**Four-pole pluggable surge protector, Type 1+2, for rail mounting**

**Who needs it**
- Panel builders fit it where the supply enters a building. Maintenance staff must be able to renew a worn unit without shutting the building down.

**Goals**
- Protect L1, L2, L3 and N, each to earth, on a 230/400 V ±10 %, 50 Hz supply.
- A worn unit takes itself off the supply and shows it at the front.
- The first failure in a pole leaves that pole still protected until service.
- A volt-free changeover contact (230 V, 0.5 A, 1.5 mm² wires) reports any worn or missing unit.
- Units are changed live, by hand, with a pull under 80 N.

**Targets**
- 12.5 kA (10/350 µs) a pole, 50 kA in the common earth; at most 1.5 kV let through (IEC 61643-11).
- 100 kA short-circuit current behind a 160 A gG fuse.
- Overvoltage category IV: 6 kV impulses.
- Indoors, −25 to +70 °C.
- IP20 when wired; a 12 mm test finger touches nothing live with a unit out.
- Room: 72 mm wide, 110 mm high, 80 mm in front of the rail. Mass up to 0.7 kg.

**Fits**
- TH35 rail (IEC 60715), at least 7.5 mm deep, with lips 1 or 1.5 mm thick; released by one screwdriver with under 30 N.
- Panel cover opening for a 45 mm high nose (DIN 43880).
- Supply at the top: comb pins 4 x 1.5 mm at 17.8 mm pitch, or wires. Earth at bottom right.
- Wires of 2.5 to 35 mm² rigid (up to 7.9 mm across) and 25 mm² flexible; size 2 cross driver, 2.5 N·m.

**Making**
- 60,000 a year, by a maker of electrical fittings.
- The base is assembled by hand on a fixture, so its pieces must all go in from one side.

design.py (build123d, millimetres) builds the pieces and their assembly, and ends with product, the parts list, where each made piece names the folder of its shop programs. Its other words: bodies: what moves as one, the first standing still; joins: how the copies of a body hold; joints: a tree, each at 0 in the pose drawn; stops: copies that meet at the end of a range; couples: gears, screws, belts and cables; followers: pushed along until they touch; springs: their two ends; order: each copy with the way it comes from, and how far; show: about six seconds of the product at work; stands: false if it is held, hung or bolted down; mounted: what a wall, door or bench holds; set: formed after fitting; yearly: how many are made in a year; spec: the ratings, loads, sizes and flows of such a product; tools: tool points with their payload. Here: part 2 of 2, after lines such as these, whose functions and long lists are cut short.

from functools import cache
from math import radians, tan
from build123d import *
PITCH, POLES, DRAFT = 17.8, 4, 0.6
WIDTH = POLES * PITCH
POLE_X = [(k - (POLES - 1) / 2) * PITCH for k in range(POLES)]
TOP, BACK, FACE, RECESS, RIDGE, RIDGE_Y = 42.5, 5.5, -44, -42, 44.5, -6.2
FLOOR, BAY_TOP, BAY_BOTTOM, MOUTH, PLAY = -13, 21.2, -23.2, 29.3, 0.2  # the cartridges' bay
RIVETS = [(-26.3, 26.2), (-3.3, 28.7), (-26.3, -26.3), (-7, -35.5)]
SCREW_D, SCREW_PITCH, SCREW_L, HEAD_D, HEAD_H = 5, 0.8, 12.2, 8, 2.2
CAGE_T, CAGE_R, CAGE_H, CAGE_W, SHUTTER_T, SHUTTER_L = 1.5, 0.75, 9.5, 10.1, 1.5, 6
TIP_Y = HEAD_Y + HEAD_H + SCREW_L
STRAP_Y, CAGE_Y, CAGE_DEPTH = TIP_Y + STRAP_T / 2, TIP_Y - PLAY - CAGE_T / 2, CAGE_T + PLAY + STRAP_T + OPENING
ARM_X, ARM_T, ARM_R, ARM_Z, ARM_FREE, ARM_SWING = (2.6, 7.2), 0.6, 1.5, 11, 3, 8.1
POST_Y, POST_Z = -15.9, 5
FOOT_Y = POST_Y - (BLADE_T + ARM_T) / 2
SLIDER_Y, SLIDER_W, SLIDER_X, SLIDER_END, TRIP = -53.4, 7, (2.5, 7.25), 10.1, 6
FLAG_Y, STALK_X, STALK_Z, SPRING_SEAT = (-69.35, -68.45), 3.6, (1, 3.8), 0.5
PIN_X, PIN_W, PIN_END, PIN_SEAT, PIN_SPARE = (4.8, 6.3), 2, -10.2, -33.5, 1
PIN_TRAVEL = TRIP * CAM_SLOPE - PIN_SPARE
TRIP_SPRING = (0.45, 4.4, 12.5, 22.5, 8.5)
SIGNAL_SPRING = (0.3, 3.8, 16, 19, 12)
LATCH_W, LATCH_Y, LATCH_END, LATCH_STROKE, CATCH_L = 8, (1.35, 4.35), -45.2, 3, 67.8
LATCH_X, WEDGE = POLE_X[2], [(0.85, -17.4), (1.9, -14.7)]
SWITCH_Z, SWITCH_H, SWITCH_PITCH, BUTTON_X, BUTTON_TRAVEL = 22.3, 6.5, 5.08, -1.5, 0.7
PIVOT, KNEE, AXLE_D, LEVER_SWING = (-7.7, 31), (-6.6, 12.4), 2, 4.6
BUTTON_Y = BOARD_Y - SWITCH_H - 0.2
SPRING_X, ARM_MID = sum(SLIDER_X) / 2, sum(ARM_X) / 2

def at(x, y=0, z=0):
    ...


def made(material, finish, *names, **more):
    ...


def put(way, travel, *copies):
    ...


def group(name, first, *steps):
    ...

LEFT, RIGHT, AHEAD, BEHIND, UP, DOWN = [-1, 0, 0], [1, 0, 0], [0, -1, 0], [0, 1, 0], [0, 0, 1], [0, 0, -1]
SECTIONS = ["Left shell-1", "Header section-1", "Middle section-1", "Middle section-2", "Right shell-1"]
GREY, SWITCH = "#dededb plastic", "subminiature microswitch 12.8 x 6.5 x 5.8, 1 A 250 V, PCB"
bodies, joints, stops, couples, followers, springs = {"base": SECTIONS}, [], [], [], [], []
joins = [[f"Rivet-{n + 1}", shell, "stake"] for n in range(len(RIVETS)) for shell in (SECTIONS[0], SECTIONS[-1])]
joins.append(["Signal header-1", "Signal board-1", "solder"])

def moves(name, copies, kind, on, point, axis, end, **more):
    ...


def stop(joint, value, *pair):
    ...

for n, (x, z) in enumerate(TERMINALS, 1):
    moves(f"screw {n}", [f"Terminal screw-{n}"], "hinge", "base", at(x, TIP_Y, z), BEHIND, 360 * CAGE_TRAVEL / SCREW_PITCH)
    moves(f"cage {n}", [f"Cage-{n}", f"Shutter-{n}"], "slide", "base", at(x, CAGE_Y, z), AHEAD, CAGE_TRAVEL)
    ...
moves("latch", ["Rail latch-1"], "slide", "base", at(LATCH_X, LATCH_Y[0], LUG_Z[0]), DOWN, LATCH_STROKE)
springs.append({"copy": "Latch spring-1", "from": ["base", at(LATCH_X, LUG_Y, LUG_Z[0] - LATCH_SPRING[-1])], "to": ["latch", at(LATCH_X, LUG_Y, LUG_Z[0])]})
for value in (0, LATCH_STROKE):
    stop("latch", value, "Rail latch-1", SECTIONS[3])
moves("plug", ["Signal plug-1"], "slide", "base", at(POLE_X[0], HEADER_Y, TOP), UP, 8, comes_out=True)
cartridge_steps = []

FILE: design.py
for n, x in enumerate(POLE_X, 1):
    unit, pair = f"cartridge {n}", (2 * n - 1, 2 * n)
    once = ("Hood", "Window", "Carrier", "Earth electrode", "Inner electrode", "Outer electrode", "Potting", "Line blade", "Signal spring")
    copies = [f"{name}-{n}" for name in once] + [f"{name}-{k}" for name in ("Varistor", "Trip spring") for k in pair]
    moves(unit, copies, "slide", "base", at(x, FLOOR), AHEAD, 40, comes_out=True, holds_by=[f"Socket clip-{pair[0]}", f"Line blade-{n}"])
    stop(unit, 0, f"Hood-{n}", SECTIONS[n])
    joins += [[f"Hood-{n}", f"Carrier-{n}", "snap"], [f"Window-{n}", f"Hood-{n}", "glue"],
              [f"Potting-{n}", f"Carrier-{n}", "glue"], [f"Potting-{n}", f"Outer electrode-{n}", "glue"],
              [f"Socket clip-{pair[0]}", f"Line strap-{n}", "weld"], [f"Socket clip-{pair[1]}", "Earth bar-1", "weld"]]
    for k, way, flag, electrode in zip(pair, (1, -1), (f"Upper flag-{n}", f"Lower flag-{n}"), (f"Inner electrode-{n}", f"Outer electrode-{n}")):
        leaf = f"Disconnect arm-{k}"
        joins += [[f"Varistor-{k}", f"Earth electrode-{n}", "solder"], [f"Varistor-{k}", electrode, "solder"],  # high-melting
                  [leaf, f"Line blade-{n}", "weld"], [leaf, electrode, "solder"]]
        moves(f"trip {k}", [flag], "slide", unit, at(x + SPRING_X, SLIDER_Y), [0, 0, way], TRIP, holds_by=[leaf, flag])
        for value in (0, TRIP):
            stop(f"trip {k}", value, flag, f"Carrier-{n}")  # when set, it stands against its arm, 0.3 off the inner stop
        moves(f"arm {k}", [leaf], "hinge", unit, at(x + ARM_MID, FOOT_Y + ARM_T / 2, way * POST_Z), [-way, 0, 0], ARM_SWING, flexes=leaf)
        followers.append({"joint": f"arm {k}", "between": [leaf, flag], "toward": -1})
        springs.append({"copy": f"Trip spring-{k}", "from": [unit, at(x + SPRING_X, SLIDER_Y, way * SPRING_SEAT)],
                        "to": [f"trip {k}", at(x + SPRING_X, SLIDER_Y, way * (SPRING_SEAT + TRIP_SPRING[-1]))]})
    moves(f"pin {n}", [f"Signal pin-{n}"], "slide", unit, at(x + SPRING_X, PIN_SEAT), AHEAD, PIN_TRAVEL)  # unplugged, it stands PIN_SPARE further out
    moves(f"lever {n}", [f"Signal lever-{n}"], "hinge", "base", at(x, *PIVOT), LEFT, LEVER_SWING)
    moves(f"button {n}", [f"Switch button-{n}"], "slide", "base", at(x + BUTTON_X, BUTTON_Y, SWITCH_Z), AHEAD, BUTTON_TRAVEL)
    springs.append({"copy": f"Signal spring-{n}", "from": [unit, at(x + SPRING_X, PIN_SEAT)], "to": [f"pin {n}", at(x + SPRING_X, PIN_SEAT + SIGNAL_SPRING[-1])]})
    followers += [{"joint": f"pin {n}", "between": [f"Signal pin-{n}", f"Upper flag-{n}", f"Lower flag-{n}"], "toward": -1},
                  {"joint": f"lever {n}", "between": [f"Signal lever-{n}", f"Signal pin-{n}"], "toward": 1},
                  {"joint": f"button {n}", "between": [f"Switch button-{n}", f"Signal lever-{n}"], "toward": 1}]
    joins.append([f"Microswitch-{n}", "Signal board-1", "solder"])
    cartridge_steps += [
        group(f"pack {n}", f"Earth electrode-{n}", put(RIGHT, 15, f"Varistor-{pair[0]}"), put(LEFT, 15, f"Varistor-{pair[1]}"),
              put(RIGHT, 15, f"Inner electrode-{n}"), put(LEFT, 20, f"Outer electrode-{n}")),
        group(f"contact {n}", f"Line blade-{n}", put(AHEAD, 10, *[f"Disconnect arm-{k}" for k in pair])),
        group(f"cover {n}", f"Hood-{n}", put(BEHIND, 65, f"Window-{n}")),
        group(unit, f"Carrier-{n}", put(LEFT, 20, f"@pack {n}"), {"put": [f"Potting-{n}"], "in_place": "poured"}, put(RIGHT, 15, f"@contact {n}"),
              *[put(RIGHT, 15, f"{name}-{n}") for name in ("Upper flag", "Lower flag", "Signal pin")],
              put(RIGHT, 15, f"Signal spring-{n}", *[f"Trip spring-{k}" for k in pair]), put(AHEAD, 65, f"@cover {n}")),
        put(AHEAD, 45, f"@{unit}")]

# The base is stacked on its right shell, pole by pole.
order = [group("earth terminal", "Earth bar-1", put(DOWN, 15, "Cage-5"), put(BEHIND, 20, "Shutter-5"), put(AHEAD, 15, "Terminal screw-5"),
               put(AHEAD, 12, *[f"Socket clip-{2 * n}" for n in range(1, POLES + 1)])),
         *[group(f"terminal {n}", f"Line strap-{n}", put(UP, 15, f"Cage-{n}"), put(BEHIND, 20, f"Shutter-{n}"),
                 put(AHEAD, 15, f"Terminal screw-{n}"), put(AHEAD, 12, f"Socket clip-{2 * n - 1}")) for n in range(1, POLES + 1)],
         group("board", "Signal board-1", put(AHEAD, 10, "Signal header-1"),
               *[put(AHEAD, 10, f"Microswitch-{n}", f"Switch button-{n}") for n in range(1, POLES + 1)]),
         {"put": [SECTIONS[-1]]}, put(LEFT, 20, "@earth terminal")]
for n in range(POLES, 0, -1):
    order += [put(LEFT, 20, f"Signal lever-{n}"), put(LEFT, 20, f"@terminal {n}")]
    if n < POLES:
        order.append(put(LEFT, 20, f"Blanking plug-{n}"))
    if POLE_X[n - 1] == LATCH_X:
        order += [put(LEFT, 40, "Rail latch-1"), put(LEFT, 20, "Latch spring-1")]
    if n == 1:
        order.append(put(LEFT, 75, "@board"))
    order.append(put(LEFT, 70, SECTIONS[n - 1]))
order += [put(LEFT, 75, *[f"Rivet-{n + 1}" for n in range(len(RIVETS))]), *cartridge_steps, put(UP, 12, "Signal plug-1")]

product = {
    "name": "Four-pole pluggable Type 1+2 surge protector",
    "yearly": 60000,
    "pieces": {
        **made("PA6-GF30 V0", GREY, "Left shell", "Header section", "Middle section", "Right shell", "Blanking plug", "Hood"),
        **made("PC V0", "clear", "Window"),
        **made("PA6T/6-GF30 V0", "#c8201e plastic", "Carrier"),
        **made("PA6T/6-GF30 V0", "#4f9e45 plastic", "Upper flag", "Lower flag"),
        **made("PA6 V0", "white plastic", "Signal pin", "Signal lever", "Shutter"),
        **made("acetal (POM)", "black plastic", "Rail latch"),
        **made("copper ETP", "tin", "Line strap", "Earth bar", "Earth electrode", "Inner electrode", "Outer electrode", "Line blade"),  # half-hard strip
        **made("copper ETP", "tin", "Disconnect arm", flexible=True),  # hard strip R290
        **made("beryllium copper", "tin", "Socket clip", flexible=True),  # mill-hardened C17510, yield 700 MPa, 50% IACS
        **made("cast epoxy", "#2f5f9e plastic", "Potting"),
        **made("stainless spring steel 301", "stainless steel", "Trip spring", "Signal spring", "Latch spring"),
        **made("FR4", "green", "Signal board"),
        **made("steel DC01", "zinc steel", "Cage",
               threads=[{"male": False, "d": SCREW_D, "pitch": SCREW_PITCH, "from": [0, -1.5 * CAGE_T, 0], "to": [0, CAGE_T / 2, 0]}]),
        **made("bolt steel 23MnB4", "zinc steel", "Terminal screw",
               threads=[{"male": True, "d": SCREW_D, "pitch": SCREW_PITCH, "from": [0, 0, 0], "to": [0, 0, SCREW_L - SCREW_PITCH]}]),
        "Rivet": {"bought": "tubular rivet DIN 7340 A 3 x 0.3 x 72, flat head", "material": "steel", "finish": "blackened steel", "grams": 1.5, "set": True},
        "Varistor": {"bought": "zinc-oxide varistor disc 41 x 35 x 3, 275 V, silvered faces, glazed rim", "material": "ceramic ZnO varistor",
                     "finish": "#2f5f9e paint", "grams": 24},
        "Microswitch": {"bought": SWITCH, "material": "pbt", "finish": "black plastic", "grams": 0.5},
        "Switch button": {"bought": SWITCH, "material": "pbt", "finish": "red plastic", "grams": 0.01},
        "Signal header": {"bought": "pluggable terminal header 3.81, 3 poles, 250 V 8 A, PCB", "material": "PA6", "finish": GREY, "grams": 1},
        "Signal plug": {"bought": "pluggable terminal plug 3.81, 3 poles, 1.5 mm2, 250 V 8 A", "material": "PA6", "finish": GREY, "grams": 2.5},
    },
    "bodies": bodies, "joins": joins, "joints": joints, "stops": stops, "couples": couples,
    "followers": followers, "springs": springs, "order": order,
    "show": [{"move": {"latch": LATCH_STROKE}, "seconds": 0.6}, {"move": {"latch": 0}, "seconds": 0.3},
             {"move": {"screw 4": 1800, "screw 5": 1800}, "seconds": 1.5},
             {"move": {"trip 7": TRIP}, "seconds": 1}, {"move": {"trip 8": TRIP}, "seconds": 1}, {"move": {"cartridge 4": 40}, "seconds": 1.6}],
    "stands": False, "mounted": SECTIONS,
    "spec": {"size": [WIDTH, 76.7, 95.8], "grams": 620, "volts": 275, "hz": 50, "ka": 100, "bil_kv": 6, "watts_lost": 0.5, "ip": 20,
             "impulse_ka": 12.5, "nominal_ka": 30, "backup_fuse_amps": 160,  # no load current; ka holds behind the fuse, bil_kv across an open disconnector
             "mates": [["Right shell-1", "DIN foot"], ["Left shell-1", "DIN foot"],
                       *[[name, "comb terminal", at(x, TIP_Y + CAGE_DEPTH / 2, TOP), UP] for name, x in zip(SECTIONS, POLE_X)]],
             "swap": {"pull": AHEAD, "grip": "Hood-4", "live": True, "tools": False},
             "loads": [{"joint": "screw 1", "newton_metres": 2.8}]},
}
